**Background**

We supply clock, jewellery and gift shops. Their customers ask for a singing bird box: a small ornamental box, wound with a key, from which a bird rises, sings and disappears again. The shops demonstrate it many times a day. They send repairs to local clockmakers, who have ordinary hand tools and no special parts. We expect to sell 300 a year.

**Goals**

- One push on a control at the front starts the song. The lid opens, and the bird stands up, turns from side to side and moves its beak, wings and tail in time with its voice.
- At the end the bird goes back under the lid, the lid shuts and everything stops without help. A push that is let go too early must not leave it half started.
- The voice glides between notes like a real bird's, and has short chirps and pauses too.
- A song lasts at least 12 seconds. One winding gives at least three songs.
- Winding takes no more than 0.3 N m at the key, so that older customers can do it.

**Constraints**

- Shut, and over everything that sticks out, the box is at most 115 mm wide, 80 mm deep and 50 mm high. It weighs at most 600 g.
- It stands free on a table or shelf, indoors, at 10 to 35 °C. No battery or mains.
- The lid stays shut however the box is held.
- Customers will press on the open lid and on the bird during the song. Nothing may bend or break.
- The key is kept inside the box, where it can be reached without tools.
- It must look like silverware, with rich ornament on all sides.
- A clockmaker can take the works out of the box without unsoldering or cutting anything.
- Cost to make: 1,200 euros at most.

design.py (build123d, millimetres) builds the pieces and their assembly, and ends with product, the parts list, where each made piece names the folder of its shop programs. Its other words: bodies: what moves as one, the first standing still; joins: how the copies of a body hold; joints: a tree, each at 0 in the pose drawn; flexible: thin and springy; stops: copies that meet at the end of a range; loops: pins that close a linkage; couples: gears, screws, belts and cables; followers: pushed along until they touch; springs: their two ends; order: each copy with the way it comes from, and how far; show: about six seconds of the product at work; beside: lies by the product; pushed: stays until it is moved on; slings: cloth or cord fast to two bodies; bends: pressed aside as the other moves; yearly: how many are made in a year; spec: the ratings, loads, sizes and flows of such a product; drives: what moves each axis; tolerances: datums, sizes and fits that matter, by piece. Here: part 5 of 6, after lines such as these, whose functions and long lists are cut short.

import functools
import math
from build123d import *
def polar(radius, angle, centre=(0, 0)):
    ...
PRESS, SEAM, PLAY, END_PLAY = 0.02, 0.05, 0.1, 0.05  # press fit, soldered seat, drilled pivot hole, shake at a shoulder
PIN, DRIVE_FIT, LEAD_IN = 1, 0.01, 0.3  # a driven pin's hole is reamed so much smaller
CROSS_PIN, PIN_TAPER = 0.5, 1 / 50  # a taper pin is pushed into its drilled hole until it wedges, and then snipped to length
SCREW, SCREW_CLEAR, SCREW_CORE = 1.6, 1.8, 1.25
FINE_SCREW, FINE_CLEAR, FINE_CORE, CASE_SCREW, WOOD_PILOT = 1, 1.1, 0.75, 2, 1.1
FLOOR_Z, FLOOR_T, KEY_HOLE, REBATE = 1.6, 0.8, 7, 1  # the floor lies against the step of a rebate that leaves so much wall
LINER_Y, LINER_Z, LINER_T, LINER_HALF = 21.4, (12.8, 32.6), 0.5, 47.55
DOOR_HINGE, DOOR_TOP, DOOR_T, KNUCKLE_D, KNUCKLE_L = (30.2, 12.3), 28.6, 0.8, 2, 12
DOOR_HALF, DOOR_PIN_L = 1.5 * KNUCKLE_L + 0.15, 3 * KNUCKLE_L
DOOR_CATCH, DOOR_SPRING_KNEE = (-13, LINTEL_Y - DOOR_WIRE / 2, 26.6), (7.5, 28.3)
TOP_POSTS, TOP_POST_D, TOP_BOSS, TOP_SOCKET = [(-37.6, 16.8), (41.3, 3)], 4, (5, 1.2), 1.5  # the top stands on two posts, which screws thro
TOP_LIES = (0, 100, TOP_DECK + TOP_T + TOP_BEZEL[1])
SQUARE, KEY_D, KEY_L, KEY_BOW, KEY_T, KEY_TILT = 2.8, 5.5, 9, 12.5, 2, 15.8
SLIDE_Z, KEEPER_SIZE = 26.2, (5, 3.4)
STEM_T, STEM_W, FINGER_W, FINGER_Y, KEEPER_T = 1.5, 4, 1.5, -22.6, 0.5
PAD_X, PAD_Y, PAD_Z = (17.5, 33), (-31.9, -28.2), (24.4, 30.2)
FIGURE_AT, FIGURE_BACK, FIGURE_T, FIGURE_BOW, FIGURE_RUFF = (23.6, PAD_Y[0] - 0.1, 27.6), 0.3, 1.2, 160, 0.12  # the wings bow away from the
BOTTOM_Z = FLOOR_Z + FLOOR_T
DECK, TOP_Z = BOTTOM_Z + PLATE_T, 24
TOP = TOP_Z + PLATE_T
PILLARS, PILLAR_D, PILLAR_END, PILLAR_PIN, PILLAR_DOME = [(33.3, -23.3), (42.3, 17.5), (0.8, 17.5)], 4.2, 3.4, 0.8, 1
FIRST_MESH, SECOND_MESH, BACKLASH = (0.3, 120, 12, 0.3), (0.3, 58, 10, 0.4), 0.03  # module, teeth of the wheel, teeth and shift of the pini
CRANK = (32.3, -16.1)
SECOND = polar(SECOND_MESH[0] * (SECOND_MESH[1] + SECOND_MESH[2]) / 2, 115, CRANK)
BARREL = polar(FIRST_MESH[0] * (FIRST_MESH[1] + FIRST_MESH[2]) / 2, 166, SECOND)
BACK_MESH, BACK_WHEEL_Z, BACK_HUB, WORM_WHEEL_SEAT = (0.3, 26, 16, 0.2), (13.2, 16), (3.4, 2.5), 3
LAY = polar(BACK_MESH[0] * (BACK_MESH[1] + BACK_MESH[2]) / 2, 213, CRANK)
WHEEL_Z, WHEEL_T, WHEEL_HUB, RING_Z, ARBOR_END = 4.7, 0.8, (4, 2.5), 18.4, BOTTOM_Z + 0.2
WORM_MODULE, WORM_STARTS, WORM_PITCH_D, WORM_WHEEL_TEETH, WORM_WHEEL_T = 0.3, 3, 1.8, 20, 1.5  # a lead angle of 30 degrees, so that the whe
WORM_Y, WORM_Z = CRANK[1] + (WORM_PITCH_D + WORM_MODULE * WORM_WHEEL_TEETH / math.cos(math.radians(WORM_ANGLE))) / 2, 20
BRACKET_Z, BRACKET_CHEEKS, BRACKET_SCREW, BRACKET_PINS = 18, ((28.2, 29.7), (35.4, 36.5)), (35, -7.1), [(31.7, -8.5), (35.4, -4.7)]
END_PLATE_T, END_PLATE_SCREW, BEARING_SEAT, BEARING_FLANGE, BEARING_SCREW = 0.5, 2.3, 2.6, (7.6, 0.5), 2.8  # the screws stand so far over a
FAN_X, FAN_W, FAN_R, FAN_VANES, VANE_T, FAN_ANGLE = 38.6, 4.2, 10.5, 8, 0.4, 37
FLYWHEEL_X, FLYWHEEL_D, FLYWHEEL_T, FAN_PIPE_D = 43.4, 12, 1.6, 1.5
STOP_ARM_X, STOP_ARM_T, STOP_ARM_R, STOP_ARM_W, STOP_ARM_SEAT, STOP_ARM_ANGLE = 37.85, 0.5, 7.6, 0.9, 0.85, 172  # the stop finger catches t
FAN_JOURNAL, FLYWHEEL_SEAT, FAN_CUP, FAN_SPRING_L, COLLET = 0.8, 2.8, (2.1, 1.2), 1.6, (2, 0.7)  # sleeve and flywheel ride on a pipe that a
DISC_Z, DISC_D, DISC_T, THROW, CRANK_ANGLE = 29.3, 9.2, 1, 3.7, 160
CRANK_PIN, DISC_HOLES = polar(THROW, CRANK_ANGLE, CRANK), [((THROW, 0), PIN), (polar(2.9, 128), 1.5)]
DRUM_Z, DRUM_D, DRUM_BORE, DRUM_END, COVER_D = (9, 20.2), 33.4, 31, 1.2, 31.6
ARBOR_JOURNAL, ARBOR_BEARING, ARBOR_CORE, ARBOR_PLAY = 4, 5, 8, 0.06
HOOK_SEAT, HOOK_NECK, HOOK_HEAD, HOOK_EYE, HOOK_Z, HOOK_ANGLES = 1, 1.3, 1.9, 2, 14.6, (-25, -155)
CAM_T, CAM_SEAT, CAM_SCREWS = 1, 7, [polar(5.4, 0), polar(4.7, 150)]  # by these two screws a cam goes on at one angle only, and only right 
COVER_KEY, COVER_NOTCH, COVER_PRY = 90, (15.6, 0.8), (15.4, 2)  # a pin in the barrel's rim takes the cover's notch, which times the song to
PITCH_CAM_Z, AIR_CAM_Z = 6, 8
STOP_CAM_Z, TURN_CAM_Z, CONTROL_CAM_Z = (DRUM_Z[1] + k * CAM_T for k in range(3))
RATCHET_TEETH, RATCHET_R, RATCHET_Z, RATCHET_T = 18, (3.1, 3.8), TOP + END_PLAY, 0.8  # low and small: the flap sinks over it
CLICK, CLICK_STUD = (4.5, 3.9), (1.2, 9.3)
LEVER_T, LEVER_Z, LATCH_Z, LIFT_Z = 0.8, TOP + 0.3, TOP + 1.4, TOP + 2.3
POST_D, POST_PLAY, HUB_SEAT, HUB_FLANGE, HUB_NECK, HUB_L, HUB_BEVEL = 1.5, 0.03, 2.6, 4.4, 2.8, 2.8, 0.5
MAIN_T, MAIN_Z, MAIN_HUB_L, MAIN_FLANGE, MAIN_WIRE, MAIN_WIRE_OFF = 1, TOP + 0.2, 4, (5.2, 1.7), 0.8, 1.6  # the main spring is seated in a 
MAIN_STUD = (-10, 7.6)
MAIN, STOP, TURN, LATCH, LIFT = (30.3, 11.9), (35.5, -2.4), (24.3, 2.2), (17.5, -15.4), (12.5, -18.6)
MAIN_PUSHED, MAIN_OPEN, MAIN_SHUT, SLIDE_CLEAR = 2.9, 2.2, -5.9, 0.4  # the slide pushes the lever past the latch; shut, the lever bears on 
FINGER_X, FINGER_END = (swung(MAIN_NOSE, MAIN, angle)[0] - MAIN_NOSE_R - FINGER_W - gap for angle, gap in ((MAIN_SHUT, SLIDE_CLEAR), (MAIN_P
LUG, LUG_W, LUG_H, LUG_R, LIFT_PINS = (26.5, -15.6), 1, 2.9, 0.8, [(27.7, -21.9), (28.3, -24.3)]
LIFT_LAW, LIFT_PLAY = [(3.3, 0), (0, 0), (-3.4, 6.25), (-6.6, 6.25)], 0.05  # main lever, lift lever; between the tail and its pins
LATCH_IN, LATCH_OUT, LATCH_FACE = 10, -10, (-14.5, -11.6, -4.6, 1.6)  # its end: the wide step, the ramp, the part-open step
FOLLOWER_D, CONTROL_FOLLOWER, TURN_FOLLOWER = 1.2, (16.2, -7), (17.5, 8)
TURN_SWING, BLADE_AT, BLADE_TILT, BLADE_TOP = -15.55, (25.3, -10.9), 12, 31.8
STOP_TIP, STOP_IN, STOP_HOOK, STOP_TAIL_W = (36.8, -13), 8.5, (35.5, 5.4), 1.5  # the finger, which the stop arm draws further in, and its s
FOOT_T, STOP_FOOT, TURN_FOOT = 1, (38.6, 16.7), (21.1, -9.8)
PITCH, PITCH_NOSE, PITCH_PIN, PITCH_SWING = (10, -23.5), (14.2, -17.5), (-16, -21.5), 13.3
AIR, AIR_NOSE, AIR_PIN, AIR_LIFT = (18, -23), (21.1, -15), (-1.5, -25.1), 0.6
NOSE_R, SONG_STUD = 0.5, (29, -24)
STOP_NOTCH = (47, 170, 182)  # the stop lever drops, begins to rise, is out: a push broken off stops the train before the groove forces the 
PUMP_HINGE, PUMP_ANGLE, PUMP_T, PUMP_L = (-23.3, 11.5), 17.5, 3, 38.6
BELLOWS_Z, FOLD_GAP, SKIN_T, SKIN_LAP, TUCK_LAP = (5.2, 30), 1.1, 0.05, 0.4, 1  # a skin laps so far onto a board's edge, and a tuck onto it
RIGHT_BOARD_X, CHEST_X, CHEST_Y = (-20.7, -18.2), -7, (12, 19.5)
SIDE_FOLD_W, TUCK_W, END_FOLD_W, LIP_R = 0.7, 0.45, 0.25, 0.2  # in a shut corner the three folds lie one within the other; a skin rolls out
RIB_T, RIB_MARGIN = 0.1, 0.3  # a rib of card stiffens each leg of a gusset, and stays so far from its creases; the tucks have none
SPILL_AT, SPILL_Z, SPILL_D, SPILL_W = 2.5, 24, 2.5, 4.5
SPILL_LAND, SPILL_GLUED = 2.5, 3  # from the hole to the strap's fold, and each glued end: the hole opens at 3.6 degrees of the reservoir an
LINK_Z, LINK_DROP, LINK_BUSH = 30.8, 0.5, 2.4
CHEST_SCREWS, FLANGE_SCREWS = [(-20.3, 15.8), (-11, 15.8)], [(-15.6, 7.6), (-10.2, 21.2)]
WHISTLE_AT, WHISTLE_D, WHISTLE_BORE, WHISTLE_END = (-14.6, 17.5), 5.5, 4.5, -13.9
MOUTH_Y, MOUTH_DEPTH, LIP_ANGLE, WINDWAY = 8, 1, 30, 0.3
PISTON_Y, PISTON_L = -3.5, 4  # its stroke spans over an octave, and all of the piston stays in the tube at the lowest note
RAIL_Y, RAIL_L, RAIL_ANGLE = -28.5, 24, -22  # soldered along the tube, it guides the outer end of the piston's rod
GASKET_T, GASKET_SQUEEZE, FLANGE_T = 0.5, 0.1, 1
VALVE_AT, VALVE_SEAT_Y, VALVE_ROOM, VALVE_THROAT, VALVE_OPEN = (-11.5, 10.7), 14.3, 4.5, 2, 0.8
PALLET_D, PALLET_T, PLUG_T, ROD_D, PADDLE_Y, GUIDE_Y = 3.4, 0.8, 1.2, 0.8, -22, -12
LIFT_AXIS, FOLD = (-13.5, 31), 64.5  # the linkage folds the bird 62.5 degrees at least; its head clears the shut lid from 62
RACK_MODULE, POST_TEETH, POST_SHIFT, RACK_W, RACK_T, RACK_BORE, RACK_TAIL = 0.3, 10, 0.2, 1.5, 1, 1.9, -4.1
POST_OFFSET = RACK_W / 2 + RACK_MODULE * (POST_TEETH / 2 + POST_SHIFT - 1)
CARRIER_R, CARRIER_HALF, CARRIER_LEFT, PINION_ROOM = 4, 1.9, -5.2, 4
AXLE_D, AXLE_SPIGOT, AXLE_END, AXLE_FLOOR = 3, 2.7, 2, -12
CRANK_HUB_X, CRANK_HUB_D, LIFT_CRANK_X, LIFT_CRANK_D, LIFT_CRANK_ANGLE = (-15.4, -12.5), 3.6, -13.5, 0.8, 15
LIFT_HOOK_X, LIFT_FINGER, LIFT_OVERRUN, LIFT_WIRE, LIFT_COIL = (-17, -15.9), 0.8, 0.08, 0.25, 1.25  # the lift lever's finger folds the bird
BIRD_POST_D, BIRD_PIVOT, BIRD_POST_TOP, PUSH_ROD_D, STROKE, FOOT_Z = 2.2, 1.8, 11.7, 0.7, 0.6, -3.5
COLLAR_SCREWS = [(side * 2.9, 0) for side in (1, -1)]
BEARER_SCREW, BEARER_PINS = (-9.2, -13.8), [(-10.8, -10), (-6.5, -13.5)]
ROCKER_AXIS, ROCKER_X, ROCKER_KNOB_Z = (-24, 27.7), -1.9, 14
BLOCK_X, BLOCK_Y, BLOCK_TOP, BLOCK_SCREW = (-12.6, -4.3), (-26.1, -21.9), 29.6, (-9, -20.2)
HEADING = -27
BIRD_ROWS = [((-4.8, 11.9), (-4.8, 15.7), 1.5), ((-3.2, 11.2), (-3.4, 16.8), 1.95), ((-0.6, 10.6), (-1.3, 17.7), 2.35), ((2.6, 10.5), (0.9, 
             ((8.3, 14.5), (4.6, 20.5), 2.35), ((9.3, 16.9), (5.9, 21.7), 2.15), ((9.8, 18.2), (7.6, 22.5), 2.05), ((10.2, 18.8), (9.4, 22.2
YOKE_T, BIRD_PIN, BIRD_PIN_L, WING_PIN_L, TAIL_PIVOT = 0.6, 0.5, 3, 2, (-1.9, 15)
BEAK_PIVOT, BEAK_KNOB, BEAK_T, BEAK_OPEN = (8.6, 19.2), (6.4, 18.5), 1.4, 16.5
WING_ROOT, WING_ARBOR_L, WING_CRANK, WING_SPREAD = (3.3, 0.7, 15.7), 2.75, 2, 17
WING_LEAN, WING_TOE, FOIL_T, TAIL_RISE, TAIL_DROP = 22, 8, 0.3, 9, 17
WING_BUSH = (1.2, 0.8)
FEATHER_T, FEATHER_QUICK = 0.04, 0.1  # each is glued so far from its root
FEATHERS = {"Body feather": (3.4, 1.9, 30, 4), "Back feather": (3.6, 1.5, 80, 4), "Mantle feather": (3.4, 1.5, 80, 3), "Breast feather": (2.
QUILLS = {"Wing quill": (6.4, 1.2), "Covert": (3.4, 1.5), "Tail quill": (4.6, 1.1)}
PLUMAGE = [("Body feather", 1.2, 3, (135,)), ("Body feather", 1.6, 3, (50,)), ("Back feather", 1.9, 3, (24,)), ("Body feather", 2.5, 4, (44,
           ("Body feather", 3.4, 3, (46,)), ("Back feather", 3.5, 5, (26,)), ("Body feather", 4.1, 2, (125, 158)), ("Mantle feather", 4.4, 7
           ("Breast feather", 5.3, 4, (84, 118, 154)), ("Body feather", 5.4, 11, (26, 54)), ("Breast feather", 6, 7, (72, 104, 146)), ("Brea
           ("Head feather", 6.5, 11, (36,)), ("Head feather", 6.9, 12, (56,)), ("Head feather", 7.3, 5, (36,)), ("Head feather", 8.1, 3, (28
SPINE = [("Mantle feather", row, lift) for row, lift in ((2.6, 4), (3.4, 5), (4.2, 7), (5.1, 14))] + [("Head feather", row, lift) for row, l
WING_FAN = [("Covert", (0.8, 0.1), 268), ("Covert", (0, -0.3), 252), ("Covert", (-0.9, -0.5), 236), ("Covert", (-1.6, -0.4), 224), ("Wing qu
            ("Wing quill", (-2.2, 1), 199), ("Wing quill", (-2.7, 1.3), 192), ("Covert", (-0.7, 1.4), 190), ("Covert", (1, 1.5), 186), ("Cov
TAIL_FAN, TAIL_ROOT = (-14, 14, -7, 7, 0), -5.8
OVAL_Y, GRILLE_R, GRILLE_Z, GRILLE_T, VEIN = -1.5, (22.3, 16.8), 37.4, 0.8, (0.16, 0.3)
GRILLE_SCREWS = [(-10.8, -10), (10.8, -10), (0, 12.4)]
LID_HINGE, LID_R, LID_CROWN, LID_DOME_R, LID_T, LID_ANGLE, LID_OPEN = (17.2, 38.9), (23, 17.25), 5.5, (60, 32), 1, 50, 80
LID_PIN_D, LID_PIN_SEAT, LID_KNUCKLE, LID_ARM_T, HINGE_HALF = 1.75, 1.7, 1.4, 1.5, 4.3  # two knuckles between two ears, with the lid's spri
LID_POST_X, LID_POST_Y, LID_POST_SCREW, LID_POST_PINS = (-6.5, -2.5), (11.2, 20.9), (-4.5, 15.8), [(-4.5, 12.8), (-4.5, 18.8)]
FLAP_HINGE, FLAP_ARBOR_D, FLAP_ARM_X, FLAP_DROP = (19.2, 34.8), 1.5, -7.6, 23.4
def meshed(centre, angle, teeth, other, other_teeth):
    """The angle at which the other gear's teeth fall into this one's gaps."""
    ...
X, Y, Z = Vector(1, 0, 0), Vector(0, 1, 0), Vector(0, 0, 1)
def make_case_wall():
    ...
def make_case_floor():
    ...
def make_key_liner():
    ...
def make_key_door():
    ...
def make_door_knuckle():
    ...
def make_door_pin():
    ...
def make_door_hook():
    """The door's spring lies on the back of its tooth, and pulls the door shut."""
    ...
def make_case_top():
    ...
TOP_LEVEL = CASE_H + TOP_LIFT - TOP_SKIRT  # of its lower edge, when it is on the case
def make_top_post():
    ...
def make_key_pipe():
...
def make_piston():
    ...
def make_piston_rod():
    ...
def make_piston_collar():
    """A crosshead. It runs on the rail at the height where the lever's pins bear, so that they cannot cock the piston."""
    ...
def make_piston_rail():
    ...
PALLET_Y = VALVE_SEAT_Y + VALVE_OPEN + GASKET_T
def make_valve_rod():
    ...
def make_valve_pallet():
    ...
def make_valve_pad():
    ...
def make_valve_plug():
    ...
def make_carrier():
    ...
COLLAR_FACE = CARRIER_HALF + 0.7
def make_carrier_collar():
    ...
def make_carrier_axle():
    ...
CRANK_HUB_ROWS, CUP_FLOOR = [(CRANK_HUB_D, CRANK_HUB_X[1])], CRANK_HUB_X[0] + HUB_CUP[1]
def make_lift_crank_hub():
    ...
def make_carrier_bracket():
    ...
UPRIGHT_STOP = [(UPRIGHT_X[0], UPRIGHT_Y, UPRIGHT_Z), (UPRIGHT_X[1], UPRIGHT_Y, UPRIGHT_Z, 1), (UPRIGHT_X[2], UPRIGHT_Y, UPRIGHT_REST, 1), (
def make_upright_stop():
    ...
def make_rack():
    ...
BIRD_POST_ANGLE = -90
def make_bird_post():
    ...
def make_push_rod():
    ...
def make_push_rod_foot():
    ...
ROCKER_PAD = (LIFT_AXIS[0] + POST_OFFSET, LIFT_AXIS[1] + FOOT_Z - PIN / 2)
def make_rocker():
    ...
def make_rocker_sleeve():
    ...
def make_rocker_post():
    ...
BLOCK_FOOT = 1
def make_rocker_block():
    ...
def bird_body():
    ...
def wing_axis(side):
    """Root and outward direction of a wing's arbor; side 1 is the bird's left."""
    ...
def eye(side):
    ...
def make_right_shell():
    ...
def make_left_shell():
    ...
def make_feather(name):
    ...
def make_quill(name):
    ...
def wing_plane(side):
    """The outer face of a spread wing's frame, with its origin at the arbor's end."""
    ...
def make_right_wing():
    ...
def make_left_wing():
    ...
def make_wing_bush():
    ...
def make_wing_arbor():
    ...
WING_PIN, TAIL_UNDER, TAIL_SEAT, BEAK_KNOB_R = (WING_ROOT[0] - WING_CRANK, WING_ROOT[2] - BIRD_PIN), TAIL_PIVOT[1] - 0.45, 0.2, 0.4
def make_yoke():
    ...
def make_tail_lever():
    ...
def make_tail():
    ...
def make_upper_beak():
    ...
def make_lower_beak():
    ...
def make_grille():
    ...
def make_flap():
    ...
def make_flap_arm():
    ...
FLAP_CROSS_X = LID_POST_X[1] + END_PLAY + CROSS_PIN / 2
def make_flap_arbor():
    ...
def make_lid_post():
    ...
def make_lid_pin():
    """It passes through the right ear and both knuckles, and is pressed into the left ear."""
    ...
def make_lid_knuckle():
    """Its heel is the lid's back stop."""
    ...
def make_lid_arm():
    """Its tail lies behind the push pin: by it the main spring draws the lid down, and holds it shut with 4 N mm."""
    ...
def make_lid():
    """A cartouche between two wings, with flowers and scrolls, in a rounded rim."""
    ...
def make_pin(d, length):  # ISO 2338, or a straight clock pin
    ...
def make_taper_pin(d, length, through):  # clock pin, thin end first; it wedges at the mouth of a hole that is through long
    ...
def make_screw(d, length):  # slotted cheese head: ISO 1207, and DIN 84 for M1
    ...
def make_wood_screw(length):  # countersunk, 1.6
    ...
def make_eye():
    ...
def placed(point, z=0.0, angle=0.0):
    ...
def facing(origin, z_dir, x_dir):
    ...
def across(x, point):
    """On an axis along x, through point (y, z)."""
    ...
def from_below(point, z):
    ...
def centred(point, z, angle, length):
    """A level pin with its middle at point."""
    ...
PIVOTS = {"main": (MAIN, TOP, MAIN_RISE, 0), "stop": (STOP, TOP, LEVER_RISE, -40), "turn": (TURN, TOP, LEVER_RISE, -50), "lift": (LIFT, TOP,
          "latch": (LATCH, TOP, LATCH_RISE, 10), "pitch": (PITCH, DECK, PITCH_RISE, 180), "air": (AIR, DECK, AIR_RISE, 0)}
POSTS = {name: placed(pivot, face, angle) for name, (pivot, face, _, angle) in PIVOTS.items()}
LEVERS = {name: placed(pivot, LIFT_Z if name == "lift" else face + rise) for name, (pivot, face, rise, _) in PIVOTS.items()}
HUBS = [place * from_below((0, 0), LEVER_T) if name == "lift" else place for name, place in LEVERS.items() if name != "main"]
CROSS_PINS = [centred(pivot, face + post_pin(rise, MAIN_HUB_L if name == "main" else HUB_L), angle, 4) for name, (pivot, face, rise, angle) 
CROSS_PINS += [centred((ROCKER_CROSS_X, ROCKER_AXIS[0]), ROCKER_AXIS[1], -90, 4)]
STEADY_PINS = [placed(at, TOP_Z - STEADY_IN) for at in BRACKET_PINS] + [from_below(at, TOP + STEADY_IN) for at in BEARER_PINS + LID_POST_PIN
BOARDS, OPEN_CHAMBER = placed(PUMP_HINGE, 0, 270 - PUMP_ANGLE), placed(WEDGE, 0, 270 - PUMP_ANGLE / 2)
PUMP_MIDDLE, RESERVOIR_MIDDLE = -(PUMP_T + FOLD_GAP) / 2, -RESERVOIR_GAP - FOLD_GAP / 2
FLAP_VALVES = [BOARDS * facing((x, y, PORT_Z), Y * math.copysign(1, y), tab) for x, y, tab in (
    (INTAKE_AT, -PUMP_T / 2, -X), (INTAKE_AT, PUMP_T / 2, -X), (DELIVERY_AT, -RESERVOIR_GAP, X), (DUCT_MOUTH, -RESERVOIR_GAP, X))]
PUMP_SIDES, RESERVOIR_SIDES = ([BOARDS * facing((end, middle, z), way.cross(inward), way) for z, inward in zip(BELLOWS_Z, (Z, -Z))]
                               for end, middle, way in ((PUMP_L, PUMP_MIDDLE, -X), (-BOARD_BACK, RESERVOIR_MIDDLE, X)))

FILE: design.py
OPEN_SIDES, OPEN_END = [OPEN_CHAMBER * facing((0, 0, z), way, X) for z, way in zip(BELLOWS_Z, (-Z, Z))], OPEN_CHAMBER * Pos(0, 0, sum(BELLOWS_Z) / 2)
BOARD_LEFT = Vector(polar(1, 180 - PUMP_ANGLE))
WORM_AXIS, LIFT_CRANK = (WORM_Y, WORM_Z), Vector(0, *polar(1, LIFT_CRANK_ANGLE - 90))
FAN = across(FAN_X, WORM_AXIS) * Rot(0, 0, FAN_ANGLE)
POST_AT, TOP_OFF = (0, LIFT_AXIS[0] + POST_OFFSET), Location(TOP_LIES, (180, 0, 0))
BIRD = placed(POST_AT, LIFT_AXIS[1], HEADING)
BIRD_SIDE, LID = BIRD * Plane.XZ.location, Location((0, *LID_HINGE), (-LID_ANGLE, 0, 0))
KEY = Location((-9, LINER_Y + LINER_T + KEY_D / 2, LINER_Z[0] + LINER_T), (0, 90 - KEY_TILT, 0)) * Pos(-KEY_D / 2, 0, -0.3)
DOOR_KNUCKLES = [across(k * (KNUCKLE_L + PLAY) - KNUCKLE_L / 2, DOOR_HINGE) for k in (-1, 0, 1)]
HOOKS = [facing((*polar(d / 2, angle, BARREL), HOOK_Z), Vector(polar(side, angle)), Z) for d, angle, side in zip((ARBOR_CORE, DRUM_BORE), HOOK_ANGLES, (1, -1))]
CAM_SCREW_PLACES = [(BARREL[0] + x, BARREL[1] + y) for x, y in CAM_SCREWS]
KEEPER_AT = (FINGER_X + FINGER_W / 2, PAD_Y[1] + PLAY + KEEPER_T, SLIDE_Z + STEM_T / 2)
LATCH_SPRING_AT, LID_SPRING_AT = placed(LATCH, TOP + 0.2), across(-legs("Lid spring")[1][0][2] / 2, LID_HINGE)
LIFT_SPRING_AT = across(CUP_FLOOR - END_PLAY - LIFT_WIRE / 2, LIFT_AXIS)


def shut_ribs(gussets, width):
    """On both legs of each fold, inside the chamber."""
    return [gusset * Pos(0, 0, side * (width + RIB_T) / 2) for gusset in gussets for side in (1, -1)]


def open_ribs(leg):
    """On this leg and on the one across the chamber, inside it."""
    under = leg.offset(-(SKIN_T + RIB_T) / 2)
    origin, x, y = (Vector(v.X, -v.Y, v.Z) for v in (under.origin, under.x_dir, under.y_dir))
    return [under.location, facing(origin, x.cross(y), x)]


def along_y(point, y):
    """On an axis along y, through point (x, z)."""
    return facing((point[0], y, point[1]), Y, Z)


def on_frame(row, angle):
    """Point and normal on the bird's frame, between two of its rows and so many degrees from the spine toward the left."""
    belly, back = (Vector(a[0], 0, a[1]) * (1 - row % 1) + Vector(b[0], 0, b[1]) * (row % 1) for a, b in zip(BIRD_ROWS[int(row)][:2], BIRD_ROWS[int(row) + 1]))
    (up, out), middle = polar(1, angle), (belly + back) / 2
    way = (back - belly) / 2 * up + Y * BIRD_ROWS[int(row)][2] * out
    return max(bird_body().find_intersection_points(Axis(middle, way)), key=lambda hit: hit[0].dot(way))


def on_bird(row, lift, angle):
    at, normal = on_frame(row, angle)
    ahead = at - on_frame(row - 1, angle)[0]
    return BIRD * facing(at, normal, ahead - normal * ahead.dot(normal)) * Rot(0, lift, 0)


def on_wing(side, layer, root, angle):
    return BIRD * wing_plane(side).location * placed(root, -side * (layer + (side > 0)) * FEATHER_T, angle + 180)


TAIL = BIRD * Location((TAIL_PIVOT[0], 0, TAIL_PIVOT[1] + TAIL_SEAT), (0, TAIL_RISE, 0)) * Pos(0, 0, FOIL_T / 2)

# Each coat lists its feathers' kinds and places, in the order in which they are glued on
COATS = {
    **{name: [(kind, on_bird(row, lift, side * angle)) for kind, row, lift, angles in PLUMAGE for angle in angles] for name, side in (("right side", -1), ("left side", 1))},
    "spine": [(kind, on_bird(row, lift, 0)) for kind, row, lift in SPINE],
    **{name: [(kind, on_wing(side, layer, root, angle)) for layer, (kind, root, angle) in enumerate(WING_FAN)] for name, side in (("right wing", -1), ("left wing", 1))},
    "tail": [("Tail quill", TAIL * placed((TAIL_ROOT - TAIL_PIVOT[0], 0), FOIL_T / 2 + layer * FEATHER_T, angle)) for layer, angle in enumerate(TAIL_FAN)]}


def feathers(name):
    feather = make_feather(name) if name in FEATHERS else make_quill(name)
    return [place * feather for coat in COATS.values() for kind, place in coat if kind == name]


def wing_arbor(side):
    root, way = wing_axis(side)
    return BIRD * facing(root + way * WING_ARBOR_L, way, X)


def wire_at(name):
    return Pos(*WIRES[name][1][0][:3])


if __name__ == "__main__":
    knuckle, pillar, lever_post, hub, flap_valve, bird_eye, arbor = make_door_knuckle(), make_pillar(), make_lever_post(), make_lever_hub(), make_flap_valve(), make_eye(), make_wing_arbor()
    pump_gusset, reservoir_gusset, open_gusset = make_pump_side_gusset(), make_reservoir_side_gusset(), make_open_side_gusset()
    cross_pin, short_pin, bird_pin, pillar_pin = make_taper_pin(CROSS_PIN, 4, POST_D), make_taper_pin(CROSS_PIN, 3, CRANK_PIN_D), make_pin(BIRD_PIN, BIRD_PIN_L), make_taper_pin(PILLAR_PIN, 7, PILLAR_END)
    spring_hook, follower_pin, dowel, piston_pin = make_spring_hook(), make_follower_pin(), make_pin(PIN, 4), make_piston_pin()
    top_post, wing_bush, back_wheel, vane = make_top_post(), make_wing_bush(), make_back_wheel(), make_fan_vane()
    pump_tuck, reservoir_tuck, open_corner = make_pump_tuck(), make_reservoir_tuck(), make_open_tuck()
    pump_rib, reservoir_rib, open_rib = make_pump_side_rib(), make_reservoir_side_rib(), make_open_side_rib()
    pump_end_rib, reservoir_end_rib, open_front_rib = make_pump_end_rib(), make_reservoir_end_rib(), make_open_end_rib()
    short_screw, screw, top_screw, case_screw, fine_screw = make_screw(SCREW, 3), make_screw(SCREW, 4), make_screw(CASE_SCREW, 8), make_screw(CASE_SCREW, 4), make_screw(FINE_SCREW, 2)
    chest_screw, board_screw, cam_screw = make_wood_screw(5), make_screw(SCREW, 6), make_screw(FINE_SCREW, 4)
    assembly = Compound(children=[
        Location() * make_case_wall(),  # Case wall-1
        Pos(0, 0, FLOOR_Z) * make_case_floor(),  # Case floor-1
        Location() * make_key_liner(),  # Key liner-1
        facing((0, DOOR_HINGE[0] - DOOR_T / 2, DOOR_HINGE[1] + KNUCKLE_D / 2), Y, -X) * make_key_door(),  # Key door-1
        *[place * knuckle for place in DOOR_KNUCKLES],  # Door knuckle
        across(-DOOR_PIN_L / 2, DOOR_HINGE) * make_door_pin(),  # Door pin-1
        across(DOOR_CATCH[0], DOOR_CATCH[1:]) * make_door_hook(),  # Door hook-1
        wire_at("Door spring") * make_door_spring(),  # Door spring-1
        TOP_OFF * make_case_top(),  # Case top-1
        *[TOP_OFF * placed(point) * top_post for point in TOP_POSTS],  # Top post
        *[TOP_OFF * from_below(point, FLOOR_Z - TOP_LEVEL) * top_screw for point in TOP_POSTS],  # Top screw
        KEY * make_key_pipe(),  # Key pipe-1
        KEY * facing((0, 0, KEY_L), -Y, X) * make_key_bow(),  # Key bow-1
        facing(FIGURE_AT, -Y, X) * make_slide_figure(),  # Slide figure-1
        Pos(FINGER_X, 0, SLIDE_Z) * make_slide_stem(),  # Slide stem-1
        facing(KEEPER_AT, -Y, X) * make_slide_keeper(),  # Slide keeper-1
        Pos(0, 0, BOTTOM_Z) * make_bottom_plate(),  # Bottom plate-1
        Pos(0, 0, TOP_Z) * make_top_plate(),  # Top plate-1
        *[placed(point) * pillar for point in PILLARS],  # Pillar
        *[centred(point, TOP + PILLAR_PIN / 2, math.copysign(90, point[1]), 7) * pillar_pin for point in PILLARS],  # Pillar pin
        *[from_below(point, FLOOR_Z) * case_screw for point in PILLARS],  # Case screw
        *[place * dowel for place in STEADY_PINS],  # Steady pin
        POSTS["main"] * make_main_post(),  # Main post-1
        *[POSTS[name] * lever_post for name in ("stop", "turn", "lift")],  # Lever post
        POSTS["latch"] * make_latch_post(),  # Latch post-1
        POSTS["pitch"] * make_pitch_post(),  # Pitch post-1
        POSTS["air"] * make_air_post(),  # Air post-1
        LEVERS["main"] * make_main_hub(),  # Main hub-1
        *[place * hub for place in HUBS],  # Lever hub
        *[place * cross_pin for place in CROSS_PINS],  # Cross pin
        placed((KEEPER_AT[0], KEEPER_PIN[1]), KEEPER_AT[2] - 1.5) * short_pin,  # Short pin-1
        centred(CRANK_PIN, CRANK_CROSS_Z, -90, 3) * short_pin,  # Short pin-2
        centred((FLAP_CROSS_X, FLAP_HINGE[0]), FLAP_HINGE[1], 90, 3) * short_pin,  # Short pin-3
        BIRD_SIDE * Pos(*WING_PIN, -WING_PIN_L / 2) * make_pin(BIRD_PIN, WING_PIN_L),  # Wing pin-1
        placed(MAIN_STUD, TOP) * make_main_spring_stud(),  # Main spring stud-1
        placed(CLICK_STUD, TOP, 90) * make_click_spring_stud(),  # Click spring stud-1
        placed(SONG_STUD, DECK) * make_song_spring_stud(),  # Song spring stud-1
        placed((VALVE_AT[0], GUIDE_Y), DECK, 90) * make_valve_guide(),  # Valve guide-1
        placed(GRILLE_SCREWS[1], TOP) * make_grille_post(),  # Grille post-1
        placed(BARREL) * make_barrel(),  # Barrel-1
        placed(BARREL) * make_barrel_cover(),  # Barrel cover-1
        placed(BARREL, COVER_KEY_Z, COVER_KEY) * across(DRUM_D / 2 + PLAY - COVER_KEY_L, (0, 0)) * make_pin(COVER_KEY_D, COVER_KEY_L),  # Cover pin-1
        placed(BARREL) * make_barrel_arbor(),  # Barrel arbor-1
        placed(BARREL, HOOK_Z) * make_mainspring(),  # Mainspring-1
        *[place * spring_hook for place in HOOKS],  # Spring hook
        placed(BARREL, PITCH_CAM_Z) * make_pitch_cam(),  # Pitch cam-1
        placed(BARREL, PITCH_CAM_Z + CAM_T) * make_cam_spacer(),  # Cam spacer-1
        placed(BARREL, AIR_CAM_Z) * make_air_cam(),  # Air cam-1
        placed(BARREL, STOP_CAM_Z) * make_stop_cam(),  # Stop cam-1
        placed(BARREL, TURN_CAM_Z) * make_turning_cam(),  # Turning cam-1
        placed(BARREL, CONTROL_CAM_Z) * make_control_cam(),  # Control cam-1
        *[placed(point, CAM_SCREW_Z) * cam_screw for point in CAM_SCREW_PLACES],  # Upper cam screw
        *[from_below(point, PITCH_CAM_Z) * cam_screw for point in CAM_SCREW_PLACES],  # Lower cam screw
        placed(STOP_FOOT, TOP + FOOT_T, -15) * short_screw,  # Short screw-1
        placed(TURN_FOOT, TOP + FOOT_T, 45) * short_screw,  # Short screw-2
        placed(BLOCK_SCREW, TOP + BLOCK_FOOT, 20) * short_screw,  # Short screw-3
        *[from_below(point, TOP_Z) * screw for point in (BEARER_SCREW, LID_POST_SCREW)],  # Screw
        placed(BARREL, RATCHET_Z) * make_ratchet(),  # Ratchet-1
        centred(BARREL, ARBOR_CROSS_Z, 0, 5) * make_taper_pin(CROSS_PIN, 5, SQUARE),  # Arbor pin-1
        placed(CLICK, RATCHET_Z) * make_click(),  # Click-1
        placed(CLICK, TOP) * make_click_stud(),  # Click stud-1
        placed(SECOND, 0, meshed(BARREL, 0, FIRST_MESH[1], SECOND, FIRST_MESH[2])) * make_second_pinion(),  # Second pinion-1
        placed(SECOND, WHEEL_Z, meshed(CRANK, CRANK_ANGLE, SECOND_MESH[2], SECOND, SECOND_MESH[1])) * make_second_wheel(),  # Second wheel-1
        placed(CRANK, 0, CRANK_ANGLE) * make_crank_pinion(),  # Crank pinion-1
        placed(CRANK, BACK_WHEEL_Z[0]) * back_wheel,  # Back wheel-1
        placed(LAY, 0, meshed(CRANK, 0, BACK_MESH[1], LAY, BACK_MESH[2])) * make_lay_pinion(),  # Lay pinion-1
        placed(LAY, BACK_WHEEL_Z[1]) * back_wheel,  # Back wheel-2
        placed(CRANK, 0, meshed(LAY, 0, BACK_MESH[1], CRANK, BACK_MESH[2])) * make_worm_pinion(),  # Worm pinion-1
        placed(CRANK, WORM_Z, 90) * make_worm_wheel(),  # Worm wheel-1
        across(0, WORM_AXIS) * make_worm(),  # Worm-1
        across(WORM_X[1], WORM_AXIS) * make_worm_collar(),  # Worm collar-1
        placed((CRANK[0], WORM_Y), BRACKET_Z) * make_worm_bracket(),  # Worm bracket-1
        from_below(BRACKET_SCREW, BRACKET_Z) * make_screw(SCREW, 8),  # Long screw-1
        across(WORM_START - END_PLATE_T / 2, WORM_AXIS) * make_end_plate(),  # End plate-1
        across(0, WORM_AXIS) * make_worm_bearing(),  # Worm bearing-1
        facing((WORM_START - END_PLATE_T, WORM_Y, WORM_Z + END_PLATE_SCREW), -X, Y) * fine_screw,  # Fine screw-1
        across(BEARING_FACE, (WORM_Y + BEARING_SCREW, WORM_Z)) * fine_screw,  # Fine screw-2
        placed(POST_AT, LIFT_AXIS[1] + COLLAR_FACE) * Pos(*COLLAR_SCREWS[0]) * fine_screw,  # Fine screw-3
        placed(POST_AT, LIFT_AXIS[1] + COLLAR_FACE) * Pos(*COLLAR_SCREWS[1]) * fine_screw,  # Fine screw-4
        FAN * make_fan_sleeve(),  # Fan sleeve-1
        *[FAN * Rot(0, 0, angle) * Plane.XZ.location * vane for angle in VANE_ANGLES],  # Fan vane
        across(STOP_ARM_X + STOP_ARM_T / 2, WORM_AXIS) * Rot(0, 0, STOP_ARM_ANGLE) * make_stop_arm(),  # Stop arm-1
        across(0, WORM_AXIS) * make_fan_pipe(),  # Fan pipe-1
        FAN * Pos(0, 0, FLYWHEEL_X - FAN_X) * make_flywheel(),  # Flywheel-1
        across(FAN_SPRING_X, WORM_AXIS) * make_fan_spring(),  # Fan spring-1
        across(FAN_SPRING_X + FAN_SPRING_L, WORM_AXIS) * make_fan_collet(),  # Fan collet-1
        placed(CRANK, DISC_Z, CRANK_ANGLE) * make_crank_disc(),  # Crank disc-1
        placed(CRANK_PIN, 0, 90) * make_crank_pin(),  # Crank pin-1
        placed(CRANK_PIN, LINK_Z) * make_bellows_link(),  # Bellows link-1
        placed(LINK_END, BELLOWS_Z[1]) * make_link_bush(),  # Link bush-1
        placed(LINK_END, BELLOWS_Z[1] + LINK_BUSH_H, 65) * board_screw,  # Board screw-1
        facing((FLANGE_SCREWS[0][0], FLANGE_Y - FLANGE_T, FLANGE_SCREWS[0][1]), -Y, X) * board_screw,  # Board screw-2
        facing((FLANGE_SCREWS[1][0], FLANGE_Y - FLANGE_T, FLANGE_SCREWS[1][1]), -Y, X) * board_screw,  # Board screw-3
        LEVERS["main"] * make_main_lever(),  # Main lever-1
        LEVERS["stop"] * make_stop_lever(),  # Stop lever-1
        LEVERS["turn"] * make_turn_lever(),  # Turn lever-1
        LEVERS["lift"] * make_lift_lever(),  # Lift lever-1
        LEVERS["latch"] * make_latch(),  # Latch-1
        LEVERS["pitch"] * make_pitch_lever(),  # Pitch lever-1
        LEVERS["air"] * make_air_lever(),  # Air lever-1
        *[placed(point, MAIN_Z) * dowel for point in LIFT_PINS],  # Lift pin
        Pos(*PUSH_PIN[0]) * make_lid_push_pin(),  # Lid push pin-1
        placed(TURN_FOLLOWER, LEVER_Z) * follower_pin,  # Follower pin-1
        placed(CONTROL_FOLLOWER, LATCH_Z) * follower_pin,  # Follower pin-2
        *[placed(point, DECK + PITCH_RISE) * piston_pin for point in PISTON_PINS],  # Piston pin
        placed(AIR_PIN, DECK + AIR_RISE) * make_air_lever_pin(),  # Air lever pin-1
        placed(STOP_FOOT, TOP) * make_stop_spring_foot(),  # Stop spring foot-1
        placed(TURN_FOOT, TOP, TURN_FOOT_ANGLE) * make_turn_spring_foot(),  # Turn spring foot-1
        wire_at("Main spring") * make_main_spring(),  # Main spring-1
        wire_at("Stop spring") * make_stop_spring(),  # Stop spring-1
        wire_at("Turn spring") * make_turn_spring(),  # Turn spring-1
        wire_at("Click spring") * make_click_spring(),  # Click spring-1
        wire_at("Pitch spring") * make_pitch_spring(),  # Pitch spring-1
        wire_at("Air spring") * make_air_spring(),  # Air spring-1
        wire_at("Reservoir spring") * make_reservoir_spring(),  # Reservoir spring-1
        wire_at("Flap spring") * make_flap_spring(),  # Flap spring-1
        LATCH_SPRING_AT * make_latch_spring(),  # Latch spring-1
        LID_SPRING_AT * make_lid_spring(),  # Lid spring-1
        LIFT_SPRING_AT * make_lift_spring(),  # Lift spring-1
        BOARDS * make_pump_board(),  # Pump board-1
        BOARDS * make_left_board(),  # Left board-1
        BOARDS * make_reservoir_board(),  # Reservoir board-1
        Location() * make_right_board(),  # Right board-1
        Location() * make_wind_chest(),  # Wind chest-1
        *[from_below(point, BOTTOM_Z) * chest_screw for point in CHEST_SCREWS],  # Chest screw
        placed(PUMP_HINGE, BELLOWS_Z[0]) * make_pump_hinge(),  # Pump hinge-1
        BOARDS * across(PUMP_L, (-RESERVOIR_LEFT, BELLOWS_Z[0])) * make_reservoir_hinge(),  # Reservoir hinge-1
        *[place * flap_valve for place in FLAP_VALVES],  # Flap valve
        BOARDS * facing((SPILL_AT + SPILL_D / 2 + SPILL_LAND + FOLD_GAP / 2, RESERVOIR_MIDDLE, SPILL_Z), Y, X) * make_spill_valve(),  # Spill valve-1
        placed(PUMP_HINGE, BELLOWS_Z[0] - 2 * SKIN_T) * make_hinge_patch(),  # Hinge patch-1
        placed(PUMP_HINGE, BELLOWS_Z[1] + SKIN_T) * make_chest_cover(),  # Chest cover-1
        *[place * pump_gusset for place in PUMP_SIDES],  # Pump side gusset
        *[place * pump_tuck for place in PUMP_SIDES],  # Pump tuck
        PUMP_SIDES[0] * make_pump_end_gusset(),  # Pump end gusset-1
        *[place * reservoir_gusset for place in RESERVOIR_SIDES],  # Reservoir side gusset
        *[place * reservoir_tuck for place in RESERVOIR_SIDES],  # Reservoir tuck
        RESERVOIR_SIDES[0] * make_reservoir_end_gusset(),  # Reservoir end gusset-1
        *[place * open_gusset for place in OPEN_SIDES],  # Open side gusset
        *[place * open_corner for place in OPEN_SIDES],  # Open tuck
        OPEN_END * make_open_end_gusset(),  # Open end gusset-1
        *[place * pump_rib for place in shut_ribs(PUMP_SIDES, SIDE_FOLD_W)],  # Pump side rib
        *[place * pump_end_rib for place in shut_ribs(PUMP_SIDES[:1], END_FOLD_W)],  # Pump end rib
        *[place * reservoir_rib for place in shut_ribs(RESERVOIR_SIDES, SIDE_FOLD_W)],  # Reservoir side rib
        *[place * reservoir_end_rib for place in shut_ribs(RESERVOIR_SIDES[:1], END_FOLD_W)],  # Reservoir end rib

        *[gusset * place * open_rib for gusset in OPEN_SIDES for place in open_ribs(open_side_leg())],  # Open side rib
        *[OPEN_SIDES[1] * place * open_front_rib for place in open_ribs(open_end_leg())],  # Open end rib
        along_y(WHISTLE_AT, WHISTLE_END) * make_whistle(),  # Whistle-1
        along_y(WHISTLE_AT, MOUTH_Y) * make_whistle_plug(),  # Whistle plug-1
        facing((WHISTLE_AT[0], FLANGE_Y, WHISTLE_AT[1]), -Y, X) * make_whistle_flange(),  # Whistle flange-1
        facing((WHISTLE_AT[0], CHEST_Y[0], WHISTLE_AT[1]), -Y, X) * make_whistle_gasket(),  # Whistle gasket-1
        along_y(WHISTLE_AT, PISTON_Y - PISTON_L) * make_piston(),  # Piston-1
        along_y(WHISTLE_AT, PISTON_COLLAR_Y) * make_piston_rod(),  # Piston rod-1
        facing((WHISTLE_AT[0], PISTON_COLLAR_Y + LEVER_T / 2, WHISTLE_AT[1]), -Y, X) * make_piston_collar(),  # Piston collar-1
        along_y(RAIL_AT, RAIL_Y) * make_piston_rail(),  # Piston rail-1
        along_y(VALVE_AT, PADDLE_Y) * make_valve_rod(),  # Valve rod-1
        along_y(VALVE_AT, PALLET_Y) * make_valve_pallet(),  # Valve pallet-1
        along_y(VALVE_AT, PALLET_Y - GASKET_T) * make_valve_pad(),  # Valve pad-1
        along_y(VALVE_AT, PALLET_Y + PALLET_T) * make_valve_spring(),  # Valve spring-1
        along_y(VALVE_AT, CHEST_Y[1] - PLUG_T) * make_valve_plug(),  # Valve plug-1
        Pos(0, *LIFT_AXIS) * make_carrier(),  # Carrier-1
        placed(POST_AT, LIFT_AXIS[1]) * make_carrier_collar(),  # Carrier collar-1
        facing((0, *LIFT_AXIS), X, LIFT_CRANK) * make_carrier_axle(),  # Carrier axle-1
        facing((0, *LIFT_AXIS), X, LIFT_CRANK) * make_lift_crank_hub(),  # Lift crank hub-1
        facing(Vector(LIFT_CRANK_X, *LIFT_AXIS) - LIFT_CRANK * 1.7, LIFT_CRANK, X) * make_pin(LIFT_CRANK_D, 5),  # Lift crank pin-1
        Pos(0, LIFT_AXIS[0], 0) * make_carrier_bracket(),  # Carrier bracket-1
        Pos(*UPRIGHT_STOP[0]) * make_upright_stop(),  # Upright stop-1
        Pos(0, *LIFT_AXIS) * make_rack(),  # Rack-1
        across(AXLE_FLOOR, LIFT_AXIS) * make_rack_spring(),  # Rack spring-1
        placed(POST_AT, LIFT_AXIS[1], BIRD_POST_ANGLE) * make_bird_post(),  # Bird post-1
        placed(POST_AT, LIFT_AXIS[1] + FOOT_Z) * make_push_rod(),  # Push rod-1
        placed(POST_AT, LIFT_AXIS[1] + FOOT_Z) * make_push_rod_foot(),  # Push rod foot-1
        placed(POST_AT, LIFT_AXIS[1] - CARRIER_HALF - ROD_SPRING[-1]) * make_push_rod_spring(),  # Push rod spring-1
        across(ROCKER_X, ROCKER_AXIS) * make_rocker(),  # Rocker-1
        across(0, ROCKER_AXIS) * make_rocker_sleeve(),  # Rocker sleeve-1
        across(0, ROCKER_AXIS) * make_rocker_post(),  # Rocker post-1
        across(ROCKER_X, ROCKER_PAD) * make_rocker_pin(),  # Rocker pin-1
        Location() * make_rocker_block(),  # Rocker block-1
        BIRD * make_right_shell(),  # Right shell-1
        BIRD * make_left_shell(),  # Left shell-1
        *[BIRD * Pos(eye(side)) * bird_eye for side in (-1, 1)],  # Eye
        *[BIRD_SIDE * Pos(*pivot, -BIRD_PIN_L / 2) * bird_pin for pivot in (TAIL_PIVOT, BEAK_PIVOT)],  # Bird pin
        BIRD_SIDE * make_yoke(),  # Yoke-1
        BIRD_SIDE * Pos(*TAIL_PIVOT) * make_tail_lever(),  # Tail lever-1
        TAIL * make_tail(),  # Tail-1
        BIRD_SIDE * Pos(*BEAK_PIVOT) * make_upper_beak(),  # Upper beak-1
        BIRD_SIDE * Pos(*BEAK_PIVOT) * make_lower_beak(),  # Lower beak-1
        BIRD * wing_plane(-1).location * make_right_wing(),  # Right wing-1
        BIRD * wing_plane(1).location * make_left_wing(),  # Left wing-1
        *[wing_arbor(side) * arbor for side in (-1, 1)],  # Wing arbor
        *[wing_arbor(side) * Pos(0, 0, -WING_BUSH[1]) * wing_bush for side in (-1, 1)],  # Wing bush
        *[feather for feather in feathers("Body feather")],  # Body feather
        *[feather for feather in feathers("Back feather")],  # Back feather
        *[feather for feather in feathers("Mantle feather")],  # Mantle feather
        *[feather for feather in feathers("Breast feather")],  # Breast feather
        *[feather for feather in feathers("Head feather")],  # Head feather
        *[feather for feather in feathers("Wing quill")],  # Wing quill
        *[feather for feather in feathers("Covert")],  # Covert
        *[feather for feather in feathers("Tail quill")],  # Tail quill
        Pos(0, 0, GRILLE_Z) * make_grille(),  # Grille-1
        *[placed(point, GRILLE_Z + GRILLE_T, 30) * fine_screw for point in GRILLE_SCREWS],  # Grille screw
        Pos(0, 0, GRILLE_Z) * make_flap(),  # Flap-1
        across(FLAP_WIRE_X, FLAP_HINGE) * make_flap_arm(),  # Flap arm-1
        across(0, FLAP_HINGE) * make_flap_arbor(),  # Flap arbor-1
        Location() * make_lid_post(),  # Lid post-1
        across(0, LID_HINGE) * make_lid_pin(),  # Lid pin-1
        LID * across(HINGE_HALF - LID_ARM_T / 2, (0, 0)) * make_lid_arm(),  # Lid arm-1
        LID * across(LID_ARM_T / 2 - HINGE_HALF, (0, 0)) * make_lid_knuckle(),  # Lid knuckle-1
        LID * Pos(0, OVAL_Y - LID_HINGE[0], -LID_DROP) * make_lid(),  # Lid-1
    ])


def made(material, finish, *names, **words):
    return {name: {"folder": name.lower().replace(" ", "_"), "material": material, "finish": finish, **words} for name in names}


def bought_screw(label, d, pitch, length, finish):
    return {"bought": f"{label}{d}x{length}", "material": "steel", "finish": finish, "threads": [{"male": True, "d": d, "pitch": pitch, "from": [0, 0, 0], "to": [0, 0, -length]}]}


def clock_pin(kind, d, length):
    return {"bought": f"{kind} clock pin {d} x {length}", "material": "steel", "finish": "polished steel"}


def copies(name, *numbers):
    return [f"{name}-{k}" for k in numbers]


def firsts(*names):
    return [f"{name}-1" for name in names]


def point(place, local=(0, 0, 0)):
    return [round(v, 3) for v in (place * Pos(*local[:3])).position]


def way(place, local):
    return [round(v, 4) for v in (place * Pos(local)).position - place.position]


def hinge(name, on, where, axis, span=None, **words):
    return {"name": name, "type": "hinge", "on": on, "moves": name, "at": list(where), "axis": list(axis), **({"range": list(span)} if span else {}), **words}


def slide(name, on, where, axis, span, **words):
    return {**hinge(name, on, where, axis, span, **words), "type": "slide"}


def put(names, side=None, travel=40, **words):
    return {"put": names if isinstance(names, list) else [names], **({"from": list(side), "travel": travel} if side else {}), **words}


def group(name, first, *steps):
    return {"group": name, "steps": [put(first), *steps]}


def feathered(name, sense=1):
    return [put(feather, Vector(facing_way) * sense, 15) for feather, facing_way in PLUMES[name].items()]


def wire_spring(name, first, second):
    points = WIRES[name][1]
    return {"copy": f"{name}-1", "from": [first, list(points[0][:3])], "to": [second, list(points[-1][:3])]}


def torsion_spring(name, place, *bodies):
    return {"copy": f"{name}-1", **{end: [body, point(place, points[-1])] for end, body, points in zip(("from", "to"), bodies, legs(name))}}


CAST, BAR, SHEET, STEEL, HARD, SPRING = "brass CC754S", "brass C360", "brass C260", "free-cutting steel 11SMnPb30", "tool steel O1", "spring steel"
BLUED, BRIGHT = "blackened steel", "polished steel"
DYES = {"Body feather": "#24502c", "Back feather": "#4a8a30", "Mantle feather": "#64403e", "Breast feather": "#1c5a4c", "Head feather": "#5a4c4a", "Wing quill": "#4c9632", "Covert": "#3f8f3a", "Tail quill": "#5aa03a"}
HUB_OF = dict(zip(PIVOTS, firsts("Main hub") + copies("Lever hub", *range(1, 7))))
PIN_OF = dict(zip([*PIVOTS, "rocker"], copies("Cross pin", *range(1, 9))))
POST_OF = dict(zip(PIVOTS, firsts("Main post") + copies("Lever post", 1, 2, 3) + firsts("Latch post", "Pitch post", "Air post")))
LEVER_OF = dict(zip(PIVOTS, firsts("Main lever", "Stop lever", "Turn lever", "Lift lever", "Latch", "Pitch lever", "Air lever")))
LEVER_PINS = {"main": [*copies("Lift pin", 1, 2), "Lid push pin-1"], "pitch": copies("Piston pin", 1, 2), "air": ["Air lever pin-1"]}
FOLLOWER_OF = {"turn": ["Follower pin-1"], "latch": ["Follower pin-2"]}
LEVER_RIDERS = {"main": ["Main spring-1"]}
LEVER_RANGES = {"main": (MAIN_SHUT, MAIN_PUSHED), "stop": (0, STOP_IN), "turn": (TURN_SWING, 0), "lift": (0, LIFT_LAW[-1][1]), "latch": (LATCH_OUT - 0.5, LATCH_IN), "pitch": (-PITCH_SWING, PITCH_SWING), "air": (0, 4.4)}
BIRD_TURN = 180 + HEADING
RACK_TRAVEL = math.radians(BIRD_TURN) * RACK_MODULE * POST_TEETH / 2
BIRD_LEFT, BOARD_FRONT = Vector(way(BIRD, Y)), Vector(way(BOARDS, X))
SKINS = [([*copies(f"{name} side gusset", 1, 2), f"{name} end gusset-1"], firsts(*boards), body) for name, *boards, body in (
    ("Pump", "Left board", "Pump board", "pump"), ("Open", "Right board", "Pump board", "pump"), ("Reservoir", "Left board", "Reservoir board", "reservoir"))]
SKINS += [(firsts("Hinge patch", "Chest cover"), firsts("Wind chest", "Pump board"), "pump"), (firsts("Spill valve"), firsts("Left board", "Reservoir board"), "reservoir")]
CHAMBERS = {"Pump": "pump", "Open": "pump", "Reservoir": "reservoir"}
SEAMS = [(f"{name} tuck-{k}", gusset) for name in CHAMBERS for k in (1, 2) for gusset in (f"{name} side gusset-{k}", f"{name} end gusset-1")]
SEAMS += [*zip(firsts("Hinge patch", "Chest cover") * 2, copies("Pump side gusset", 1, 2) + copies("Open side gusset", 1, 2))]
RIBS = {gusset: copies(f"{name} {kind} rib", 2 * k - 1, 2 * k) for name in CHAMBERS for kind, k in (("side", 1), ("side", 2), ("end", 1)) for gusset in [f"{name} {kind} gusset-{k}"]}
VANES = copies("Fan vane", *range(1, FAN_VANES + 1))
KINDS = [kind for coat in COATS.values() for kind, _ in coat]
NUMBERED = (f"{kind}-{KINDS[:k].count(kind) + 1}" for k, kind in enumerate(KINDS))
PLUMES = {name: {next(NUMBERED): way(place, Z) for _, place in coat} for name, coat in COATS.items()}  # each feather's copy, and the way that it faces
FANS = {"right wing": "Right wing-1", "left wing": "Left wing-1", "tail": "Tail-1"}
BACK_RATIO = BACK_MESH[1] / BACK_MESH[2]
FAN_RATIO = FIRST_MESH[1] / FIRST_MESH[2] * SECOND_MESH[1] / SECOND_MESH[2] * BACK_RATIO ** 2 * WORM_WHEEL_TEETH / WORM_STARTS
ARM_CAUGHT = 105  # the stop arm's angle at the finger
SONG_END = (180 * math.ceil(STOP_NOTCH[0] * FAN_RATIO / 180) + STOP_ARM_ANGLE - ARM_CAUGHT) / FAN_RATIO  # the barrel's angle when the stop lever has dropped and the arm has come to the finger
RESERVOIR_HINGE = along_pump(PUMP_L, RESERVOIR_GAP + FOLD_GAP / 2)

product = {
    "name": "Singing bird box",
    "yearly": 300,
    "pieces": {
        **made(CAST, "silver", "Case wall", inside="brass"),
        **made(CAST, "silver", "Case top", "Lid"),
        **made(CAST, "gold", "Slide figure"),
        **made(CAST, "#1f5a34 paint", "Right shell", "Left shell"),
        **made("nickel silver", "silver", "Key door", "Door knuckle", "Lid arm", "Lid knuckle"),
        **made(SHEET, "silver", "Door hook"),
        **made(SHEET, "brass", "Key liner", "Key bow", "Slide stem", "Slide keeper", "Bottom plate", "Top plate", "Cam spacer", "Bellows link", "Main lever", "Stop lever", "Turn lever", "Lift lever",
               "Latch", "Whistle flange", "Rocker", "Piston collar", "Yoke", "Tail lever", "Fan vane"),
        **made("copper", "copper", "Fan sleeve"),
        **made(SHEET, "gold", "Case floor", "Grille", "Flap", "Flap arm"),
        **made(SHEET, "#3f8f2f paint", "Right wing", "Left wing", "Tail"),
        **made(BAR, "brass", "Key pipe", "Pillar", "Top post", "Main hub", "Lever hub", "Main spring stud", "Click spring stud", "Song spring stud", "Valve guide", "Grille post", "Barrel", "Barrel cover", "Pitch cam", "Air cam", "Turning cam",
               "Control cam", "Stop cam", "Second wheel", "Back wheel", "Worm pinion", "Worm wheel", "Worm collar", "Worm bracket", "Worm bearing", "Flywheel", "Fan collet", "Crank disc", "Link bush",
               "Whistle", "Whistle plug", "Piston", "Valve pallet", "Valve plug", "Carrier", "Carrier collar", "Carrier axle", "Lift crank hub", "Carrier bracket", "Bird post", "Push rod foot", "Rocker sleeve", "Rocker block", "Lid post"),
        **made(BAR, "#3f8f2f paint", "Wing bush"),
        **made(STEEL, BRIGHT, "Main post", "Lever post", "Latch post", "Pitch post", "Air post", "Click stud", "Crank pin", "Valve rod", "Piston rod", "Push rod", "Rocker post", "Flap arbor", "Lid pin",
               "Spring hook", "Fan pipe"),
        **made("cold-heading steel C10C", BRIGHT, "Follower pin", set=True),
        **made("alloy steel 42CrMo4", BRIGHT, "Barrel arbor"),
        **made(HARD, BRIGHT, "Second pinion", "Crank pinion", "Lay pinion", "Worm", "End plate", "Ratchet", "Click", "Rack", "Piston pin", "Air lever pin", "Rocker pin"),
        **made("steel DC01", BRIGHT, "Pitch lever", "Air lever", "Stop spring foot", "Turn spring foot"),
        **made(SPRING, BRIGHT, *WIRES, *TORSIONS, flexible=True),
        **made(SPRING, BRIGHT, "Valve spring", "Rack spring", "Push rod spring", "Fan spring", "Door pin", "Piston rail", "Lid push pin", "Stop arm", "Upright stop"),
        **made(SHEET, "brass", "Wing arbor"),
        **made("maple", "#e6c414 paint", "Pump board", "Left board", "Reservoir board", "Right board", "Wind chest"),
        **made("leather", "#ece6d2 leather", "Pump hinge", "Flap valve", "Spill valve", "Whistle gasket", "Valve pad", *(f"{name} {skin}" for name in CHAMBERS for skin in ("side gusset", "end gusset", "tuck"))),
        **made("leather", "#e6c414 leather", "Reservoir hinge", "Hinge patch", "Chest cover"),
        **made("card", "#ece6d2 card", "Pump side rib", "Pump end rib", "Reservoir side rib", "Reservoir end rib", "Open side rib", "Open end rib"),
        **made("resin", "white plastic", "Upper beak", "Lower beak"),
        **{name: {"bought": f"dyed feather tip {length} x {width}", "material": "feather", "finish": f"{DYES[name]} felt", "flexible": True} for name, (length, width, *_) in {**FEATHERS, **QUILLS}.items()},
        "Mainspring": {"bought": "clock mainspring 8.5 x 0.3 x 1100, hole ends", "material": "spring steel", "finish": BLUED, "flexible": True},
        "Eye": {"bought": "glass bead 1.2", "material": "glass", "finish": "#d8321e plastic"},
        "Lift crank pin": {"bought": "ISO2338 0.8x5"},
        "Lift pin": {"bought": "ISO2338 1x4"}, "Steady pin": {"bought": "ISO2338 1x4"}, "Cover pin": clock_pin("straight", COVER_KEY_D, COVER_KEY_L),
        "Pillar pin": clock_pin("taper", PILLAR_PIN, 7), "Cross pin": clock_pin("taper", CROSS_PIN, 4), "Short pin": clock_pin("taper", CROSS_PIN, 3),
        "Arbor pin": clock_pin("taper", CROSS_PIN, 5), "Bird pin": clock_pin("straight", BIRD_PIN, BIRD_PIN_L), "Wing pin": clock_pin("straight", BIRD_PIN, WING_PIN_L),
        "Short screw": bought_screw("ISO1207 M", SCREW, 0.35, 3, BLUED), "Screw": bought_screw("ISO1207 M", SCREW, 0.35, 4, BLUED), "Long screw": bought_screw("ISO1207 M", SCREW, 0.35, 8, BLUED),
        "Case screw": bought_screw("ISO1207 M", CASE_SCREW, 0.4, 4, BRIGHT), "Top screw": bought_screw("ISO1207 M", CASE_SCREW, 0.4, 8, BRIGHT),
        "Grille screw": bought_screw("DIN84 M", FINE_SCREW, 0.25, 2, "gold"), "Fine screw": bought_screw("DIN84 M", FINE_SCREW, 0.25, 2, BLUED),
        "Upper cam screw": bought_screw("DIN84 M", FINE_SCREW, 0.25, 4, BLUED), "Lower cam screw": bought_screw("DIN84 M", FINE_SCREW, 0.25, 4, BLUED),  # locked with shellac
        "Board screw": bought_screw("slotted wood screw ", SCREW, -0.7, 6, BRIGHT), "Chest screw": {"bought": "WOOD 1.6x5"}},
    "bodies": {
        "frame": firsts("Case wall"),
        "slide": firsts("Slide figure", "Slide stem", "Slide keeper", "Short pin"),
        "door": ["Key door-1", "Door knuckle-2", "Door hook-1"],
        "arbor": firsts("Barrel arbor", "Ratchet", "Arbor pin", "Spring hook"),
        "click": firsts("Click"),
        "barrel": firsts("Barrel", "Barrel cover", "Cover pin", "Pitch cam", "Cam spacer", "Air cam", "Stop cam", "Turning cam", "Control cam") + ["Spring hook-2"] + copies("Upper cam screw", 1, 2) + copies("Lower cam screw", 1, 2),
        "second": firsts("Second pinion", "Second wheel"),
        "crank": firsts("Crank pinion", "Back wheel", "Crank disc", "Crank pin") + ["Short pin-2"],
        "lay": ["Lay pinion-1", "Back wheel-2"],
        "worm wheel": firsts("Worm pinion", "Worm wheel"),
        "worm": firsts("Worm", "Worm collar", "Stop arm", "Fan collet"),
        "fan": firsts("Fan pipe", "Fan sleeve", "Flywheel") + VANES,
        "link": firsts("Bellows link"),
        "pump": firsts("Pump board", "Link bush", "Board screw") + copies("Flap valve", 1, 2),
        "reservoir": firsts("Reservoir board"),
        **{name: [LEVER_OF[name], HUB_OF[name], *LEVER_PINS.get(name, []), *FOLLOWER_OF.get(name, []), *LEVER_RIDERS.get(name, [])] for name in PIVOTS},
        "key": firsts("Key pipe", "Key bow"),
        "piston": firsts("Piston", "Piston rod", "Piston collar"),
        "valve": firsts("Valve rod", "Valve pallet", "Valve pad"),
        "rocker": firsts("Rocker", "Rocker sleeve", "Rocker pin"),
        "carrier": firsts("Carrier", "Carrier collar", "Carrier axle", "Lift crank hub", "Lift crank pin") + copies("Fine screw", 3, 4),
        "rack": firsts("Rack"),
        "bird": firsts("Bird post", "Right shell", "Left shell", "Upper beak") + copies("Eye", 1, 2) + copies("Bird pin", 1, 2) + [*PLUMES["right side"], *PLUMES["left side"], *PLUMES["spine"]],
        "rod": firsts("Push rod", "Push rod foot", "Yoke") + ["Wing pin-1"],
        "beak": firsts("Lower beak"),
        "tail": ["Tail lever-1", "Tail-1", *PLUMES["tail"]],
        "right wing": ["Right wing-1", "Wing bush-1", "Wing arbor-1", *PLUMES["right wing"]],
        "left wing": ["Left wing-1", "Wing bush-2", "Wing arbor-2", *PLUMES["left wing"]],
        "flap": firsts("Flap", "Flap arm", "Flap arbor") + ["Short pin-3"],
        "lid": firsts("Lid", "Lid arm", "Lid knuckle")},
    "joins": [
        *[[a, b, "solder"] for a, b in [
            firsts("Case floor", "Case wall"), firsts("Key liner", "Case wall"), ("Door knuckle-1", "Case wall-1"), ("Door knuckle-3", "Case wall-1"), ("Door knuckle-2", "Key door-1"),
            ("Door pin-1", "Door knuckle-1"), ("Door pin-1", "Door knuckle-3"), firsts("Door hook", "Key door"), firsts("Door spring", "Case wall"),
            *[(post, "Case top-1") for post in copies("Top post", 1, 2)], firsts("Key bow", "Key pipe"), firsts("Slide stem", "Slide figure"), firsts("Crank pin", "Crank disc"),
            firsts("Stop spring", "Stop spring foot"), firsts("Turn spring", "Turn spring foot"), firsts("Click spring", "Click spring stud"), firsts("Pitch spring", "Song spring stud"),
            firsts("Air spring", "Song spring stud"), firsts("Reservoir spring", "Bottom plate"), firsts("Flap spring", "Carrier bracket"), firsts("Upright stop", "Carrier bracket"), firsts("Whistle", "Whistle flange"),
            firsts("Piston rod", "Piston"), firsts("Piston collar", "Piston rod"), firsts("Piston rail", "Whistle"),
            firsts("Main spring", "Main hub"), firsts("Valve pallet", "Valve rod"), firsts("Carrier axle", "Carrier"), firsts("Push rod foot", "Push rod"),
            firsts("Yoke", "Push rod"), ("Wing pin-1", "Yoke-1"), firsts("Rocker sleeve", "Rocker"), firsts("Rocker pin", "Rocker"),
            firsts("Fan sleeve", "Fan pipe"), *[(vane, seat) for vane in VANES for seat in firsts("Fan sleeve", "Flywheel")],
            firsts("Flap arm", "Flap"), firsts("Flap arbor", "Flap arm"), ("Wing bush-1", "Right wing-1"), ("Wing bush-2", "Left wing-1"),
            *[(HUB_OF[name], LEVER_OF[name]) for name in PIVOTS], firsts("Lid push pin", "Main lever"), *[(pin, LEVER_OF[name]) for name in ("pitch", "air") for pin in LEVER_PINS[name]]]],
        *[[leaf, "Lid-1", "braze"] for leaf in firsts("Lid arm", "Lid knuckle")],
        *[[pin, LEVER_OF[name], "stake"] for name, (pin,) in FOLLOWER_OF.items()],
